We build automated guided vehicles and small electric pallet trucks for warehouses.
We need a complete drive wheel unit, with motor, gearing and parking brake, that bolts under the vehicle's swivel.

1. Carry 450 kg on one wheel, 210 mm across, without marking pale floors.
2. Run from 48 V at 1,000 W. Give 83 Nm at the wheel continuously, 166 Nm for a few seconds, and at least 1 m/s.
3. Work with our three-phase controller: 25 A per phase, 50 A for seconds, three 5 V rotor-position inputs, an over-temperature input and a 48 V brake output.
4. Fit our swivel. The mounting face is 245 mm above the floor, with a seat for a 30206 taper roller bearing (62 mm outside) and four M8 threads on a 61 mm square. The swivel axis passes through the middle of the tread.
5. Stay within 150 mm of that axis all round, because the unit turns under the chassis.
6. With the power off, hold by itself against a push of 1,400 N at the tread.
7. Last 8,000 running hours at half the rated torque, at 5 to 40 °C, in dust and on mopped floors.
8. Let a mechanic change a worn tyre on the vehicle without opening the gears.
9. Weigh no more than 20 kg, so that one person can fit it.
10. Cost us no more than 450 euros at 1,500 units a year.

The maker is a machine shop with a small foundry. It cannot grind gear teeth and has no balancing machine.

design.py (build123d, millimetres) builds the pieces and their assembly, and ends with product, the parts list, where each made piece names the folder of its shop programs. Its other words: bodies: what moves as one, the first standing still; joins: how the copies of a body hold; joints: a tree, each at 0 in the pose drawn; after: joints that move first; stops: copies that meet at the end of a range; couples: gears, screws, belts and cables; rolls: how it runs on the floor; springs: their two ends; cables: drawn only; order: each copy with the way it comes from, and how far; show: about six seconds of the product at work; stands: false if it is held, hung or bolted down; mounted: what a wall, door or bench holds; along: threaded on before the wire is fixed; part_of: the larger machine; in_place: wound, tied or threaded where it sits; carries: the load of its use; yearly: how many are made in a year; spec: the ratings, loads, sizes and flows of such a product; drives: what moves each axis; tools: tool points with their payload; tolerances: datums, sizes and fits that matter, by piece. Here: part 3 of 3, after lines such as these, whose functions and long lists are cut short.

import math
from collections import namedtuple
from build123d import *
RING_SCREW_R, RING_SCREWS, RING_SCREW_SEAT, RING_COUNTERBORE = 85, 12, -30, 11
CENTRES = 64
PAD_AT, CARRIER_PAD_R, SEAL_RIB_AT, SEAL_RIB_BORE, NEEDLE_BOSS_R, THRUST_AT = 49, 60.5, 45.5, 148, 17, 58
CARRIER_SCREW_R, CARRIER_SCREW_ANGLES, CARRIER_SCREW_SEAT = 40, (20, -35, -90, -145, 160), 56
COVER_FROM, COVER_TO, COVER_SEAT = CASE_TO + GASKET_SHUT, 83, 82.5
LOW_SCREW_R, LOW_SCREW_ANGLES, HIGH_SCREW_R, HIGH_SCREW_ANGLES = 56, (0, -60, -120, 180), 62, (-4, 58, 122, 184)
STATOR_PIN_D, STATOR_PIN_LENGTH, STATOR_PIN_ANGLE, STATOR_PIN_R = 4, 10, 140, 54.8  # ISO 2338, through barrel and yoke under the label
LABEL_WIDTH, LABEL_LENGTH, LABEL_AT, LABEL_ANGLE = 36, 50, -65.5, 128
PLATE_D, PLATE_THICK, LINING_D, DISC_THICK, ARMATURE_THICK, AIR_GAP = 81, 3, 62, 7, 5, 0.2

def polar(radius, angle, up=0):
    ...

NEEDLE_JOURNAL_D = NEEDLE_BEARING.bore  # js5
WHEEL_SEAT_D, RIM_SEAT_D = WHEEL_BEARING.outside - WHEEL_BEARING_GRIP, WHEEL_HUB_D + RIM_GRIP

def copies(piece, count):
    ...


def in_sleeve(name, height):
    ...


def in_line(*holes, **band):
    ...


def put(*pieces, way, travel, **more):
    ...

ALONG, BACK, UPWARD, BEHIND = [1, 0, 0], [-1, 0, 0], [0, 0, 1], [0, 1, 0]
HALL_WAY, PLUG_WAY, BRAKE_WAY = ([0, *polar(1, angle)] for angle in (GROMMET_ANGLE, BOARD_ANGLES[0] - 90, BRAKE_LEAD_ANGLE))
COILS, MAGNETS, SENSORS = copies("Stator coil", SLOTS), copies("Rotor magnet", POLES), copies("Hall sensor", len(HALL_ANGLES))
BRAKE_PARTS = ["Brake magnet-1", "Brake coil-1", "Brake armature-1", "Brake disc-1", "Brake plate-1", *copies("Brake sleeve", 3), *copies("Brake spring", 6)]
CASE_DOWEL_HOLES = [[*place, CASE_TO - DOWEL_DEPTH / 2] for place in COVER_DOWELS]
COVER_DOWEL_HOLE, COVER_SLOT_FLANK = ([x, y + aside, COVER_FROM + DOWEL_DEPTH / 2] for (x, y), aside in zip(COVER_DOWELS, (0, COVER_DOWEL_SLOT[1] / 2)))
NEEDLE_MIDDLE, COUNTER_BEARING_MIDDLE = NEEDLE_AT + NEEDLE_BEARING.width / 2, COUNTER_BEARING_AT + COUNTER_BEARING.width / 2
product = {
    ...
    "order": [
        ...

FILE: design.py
        {"group": "rotor", "steps": [
            {"put": ["Motor shaft-1"]},
            put("Front bearing inner-1", "Front bearing outer-1", way=BACK, travel=160),
            put("Shaft circlip-1", way=BACK, travel=150),
            put("Bearing retainer-1", way=BACK, travel=150),
            put("Rotor key-1", way=BEHIND, travel=15),
            put("Rotor core-1", way=BACK, travel=90),
            put(*MAGNETS, way=BACK, travel=55),
            put("Rotor sleeve-1", way=BACK, travel=45),
            put("Rear bearing inner-1", "Rear bearing outer-1", way=BACK, travel=25)]},
        put("@rotor", way=BACK, travel=160),
        put(*copies("Retainer screw", 3), way=ALONG, travel=60),
        put("Motor seal-1", way=ALONG, travel=85),  # over a sleeve on the pinion
        put("O-ring-2", way=BACK, travel=100),
        {"group": "stator", "steps": [
            {"put": ["Motor barrel-1"]},
            {"group": "winding", "steps": [
                {"put": ["Stator core-1"]},
                {"put": COILS, "in_place": "wound"},
                put("Thermal switch-1", way=BACK, travel=15)]},
            put("@winding", way=BACK, travel=80),
            put("Stator pin-1", way=[0, *polar(1, STATOR_PIN_ANGLE)], travel=15)]},
        put("@stator", way=BACK, travel=100),
        {"group": "cap", "steps": [
            {"put": ["End cap-1"]},
            put("Grommet-1", way=HALL_WAY, travel=15),
            put("Lead sleeve-1", way=in_sleeve("U", 0)[1], travel=40),
            {"group": "board", "steps": [
                {"put": ["Hall board-1"]},
                put("Hall socket-1", "Hall holder-1", way=ALONG, travel=10),
                put(*SENSORS, way=ALONG, travel=20)]},
            put("@board", way=ALONG, travel=30),
            put(*copies("Board screw", 2), way=ALONG, travel=30),
            {"put": ["Hall plug-1"], "path": [[10 * v for v in PLUG_WAY], [20 * v for v in ALONG]]},
            put("Wave washer-1", way=ALONG, travel=40),
            put("O-ring-1", way=ALONG, travel=15)]},
        put("@cap", way=BACK, travel=45),
        put(*copies("Tie seal", 3), way=BACK, travel=35),
        put(*copies("Tie washer", 3), way=BACK, travel=35),
        put(*copies("Tie spring washer", 3), way=BACK, travel=35),
        put(*copies("Tie bolt", 3), way=BACK, travel=105),
        {"group": "wheel", "steps": [
            {"put": ["Wheel hub-1"]},
            put("Wheel bearing inner-1", "Wheel bearing outer-1", way=ALONG, travel=70),
            put("Outer spacer-1", "Inner spacer-1", way=ALONG, travel=55),
            put("Wheel bearing inner-2", "Wheel bearing outer-2", way=ALONG, travel=50),
            put("Wheel snap ring-1", way=ALONG, travel=30),
            {"group": "ring", "steps": [
                {"put": ["Ring gear-1"]},
                put(*copies("Ring dowel", 2), way=BACK, travel=20)]},
            put("@ring", way=ALONG, travel=25),
            {"group": "tyre", "steps": [
                {"put": ["Rim-1"]},
                {"put": ["Tyre-1"], "in_place": "poured"}]},
            put("@tyre", way=BACK, travel=75),
            put(*copies("Ring screw", RING_SCREWS), way=BACK, travel=85)]},
        put("@wheel", way=ALONG, travel=150),
        put("Carrier snap ring-1", way=ALONG, travel=100),
        {"group": "bracket", "steps": [
            {"put": ["Bracket-1"]},
            put("Needle bearing-1", way=BACK, travel=25),
            put("Dowel-1", "Dowel-2", way=ALONG, travel=20),
            put("Clocking pin-1", way=BACK, travel=20),
            put("Wheel seal case-1", "Wheel seal lip-1", way=BACK, travel=20),
            put("Countershaft-1", way=BACK, travel=50),
            put("Thrust washer-1", way=ALONG, travel=35),
            put("Gear key-1", way=BEHIND, travel=15),
            put("Helical gear-1", way=ALONG, travel=35),
            put("Counter bearing inner-1", "Counter bearing outer-1", way=ALONG, travel=20)]},
        put("@bracket", way=ALONG, travel=160),  # the rotor, still free of its brake, turns as the helical teeth slide into mesh
        put(*copies("Carrier screw", 5), way=ALONG, travel=55),
        put("Gasket-1", way=ALONG, travel=40),
        {"group": "cover", "steps": [
            {"put": ["Gear cover-1"]},
            put("Cover seal-1", way=BACK, travel=20),
            put("Grease nipple-1", way=ALONG, travel=15)]},
        put("@cover", way=ALONG, travel=45),
        put(*copies("Cover washer", 8), way=ALONG, travel=15),
        put(*copies("Cover screw", 8), way=ALONG, travel=35),
        put("Hub key-1", way=BEHIND, travel=15),
        put("Brake hub-1", way=ALONG, travel=25),
        put("Hub circlip-1", way=ALONG, travel=15),
        put(*BRAKE_PARTS, way=ALONG, travel=30),
        put(*copies("Brake screw", 3), way=ALONG, travel=60),
        put("Dust band-1", way=ALONG, travel=55),
        put("Dust cap-1", way=ALONG, travel=15),
        put("Label-1", way=[0, *polar(1, LABEL_ANGLE)], travel=15),
    ],
    "show": [{"move": {"brake": AIR_GAP}, "seconds": 0.3}, {"move": {"wheel": 360}, "seconds": 3.4}, {"move": {"wheel": 180}, "seconds": 2}, {"move": {"brake": 0}, "seconds": 0.3}],
    "rolls": {"along": BEHIND, "wheels": [["wheel", "Tyre-1"]], "driven_by": "wheel"},
    # These positions keep the countershaft's two bearings within 0.03 of one line. Datums: the face that seats, the dowel that sets the cover, the one that clocks it.
    # The bands lie evenly about the sizes as drawn. They keep the countershaft's play small, and the wheel bearings' outer rings, which turn under the load, tight.
    "tolerances": {
        "Bracket": {"datums": [[*polar(CARRIER_SCREW_R, 90), PAD_AT], *CASE_DOWEL_HOLES],
                    "features": in_line(*CASE_DOWEL_HOLES) + in_line([0, CENTRES, NEEDLE_MIDDLE], size="JS6")},
        "Gear cover": {"datums": [[*polar(LOW_SCREW_R, -90), COVER_FROM], COVER_DOWEL_HOLE, COVER_SLOT_FLANK],
                       "features": in_line(COVER_DOWEL_HOLE) + in_line([0, CENTRES, COUNTER_BEARING_MIDDLE], size="JS6")},
        "Countershaft": {"features": [{"at": [NEEDLE_JOURNAL_D / 2, 0, NEEDLE_MIDDLE], "size": "js5"}]},
        "Wheel hub": {"features": [{"at": [WHEEL_SEAT_D / 2, 0, 0], "size": "JS7"}]},
    },
    "stands": False,
    "mounted": ["Bracket-1"],  # the vehicle holds the head, and travels with it
    "part_of": "automated guided vehicle",
    "carries": [{"on": ["Tyre-1"], "newtons": 4415, "way": UPWARD}],
    "spec": {"size": [255, 210, 245], "grams": 16000, "volts": 48, "watts": 1000,
             "mates": [["Bracket-1", "holes 61"]], "loads": [{"joint": "wheel", "newton_metres": 83}]},
}
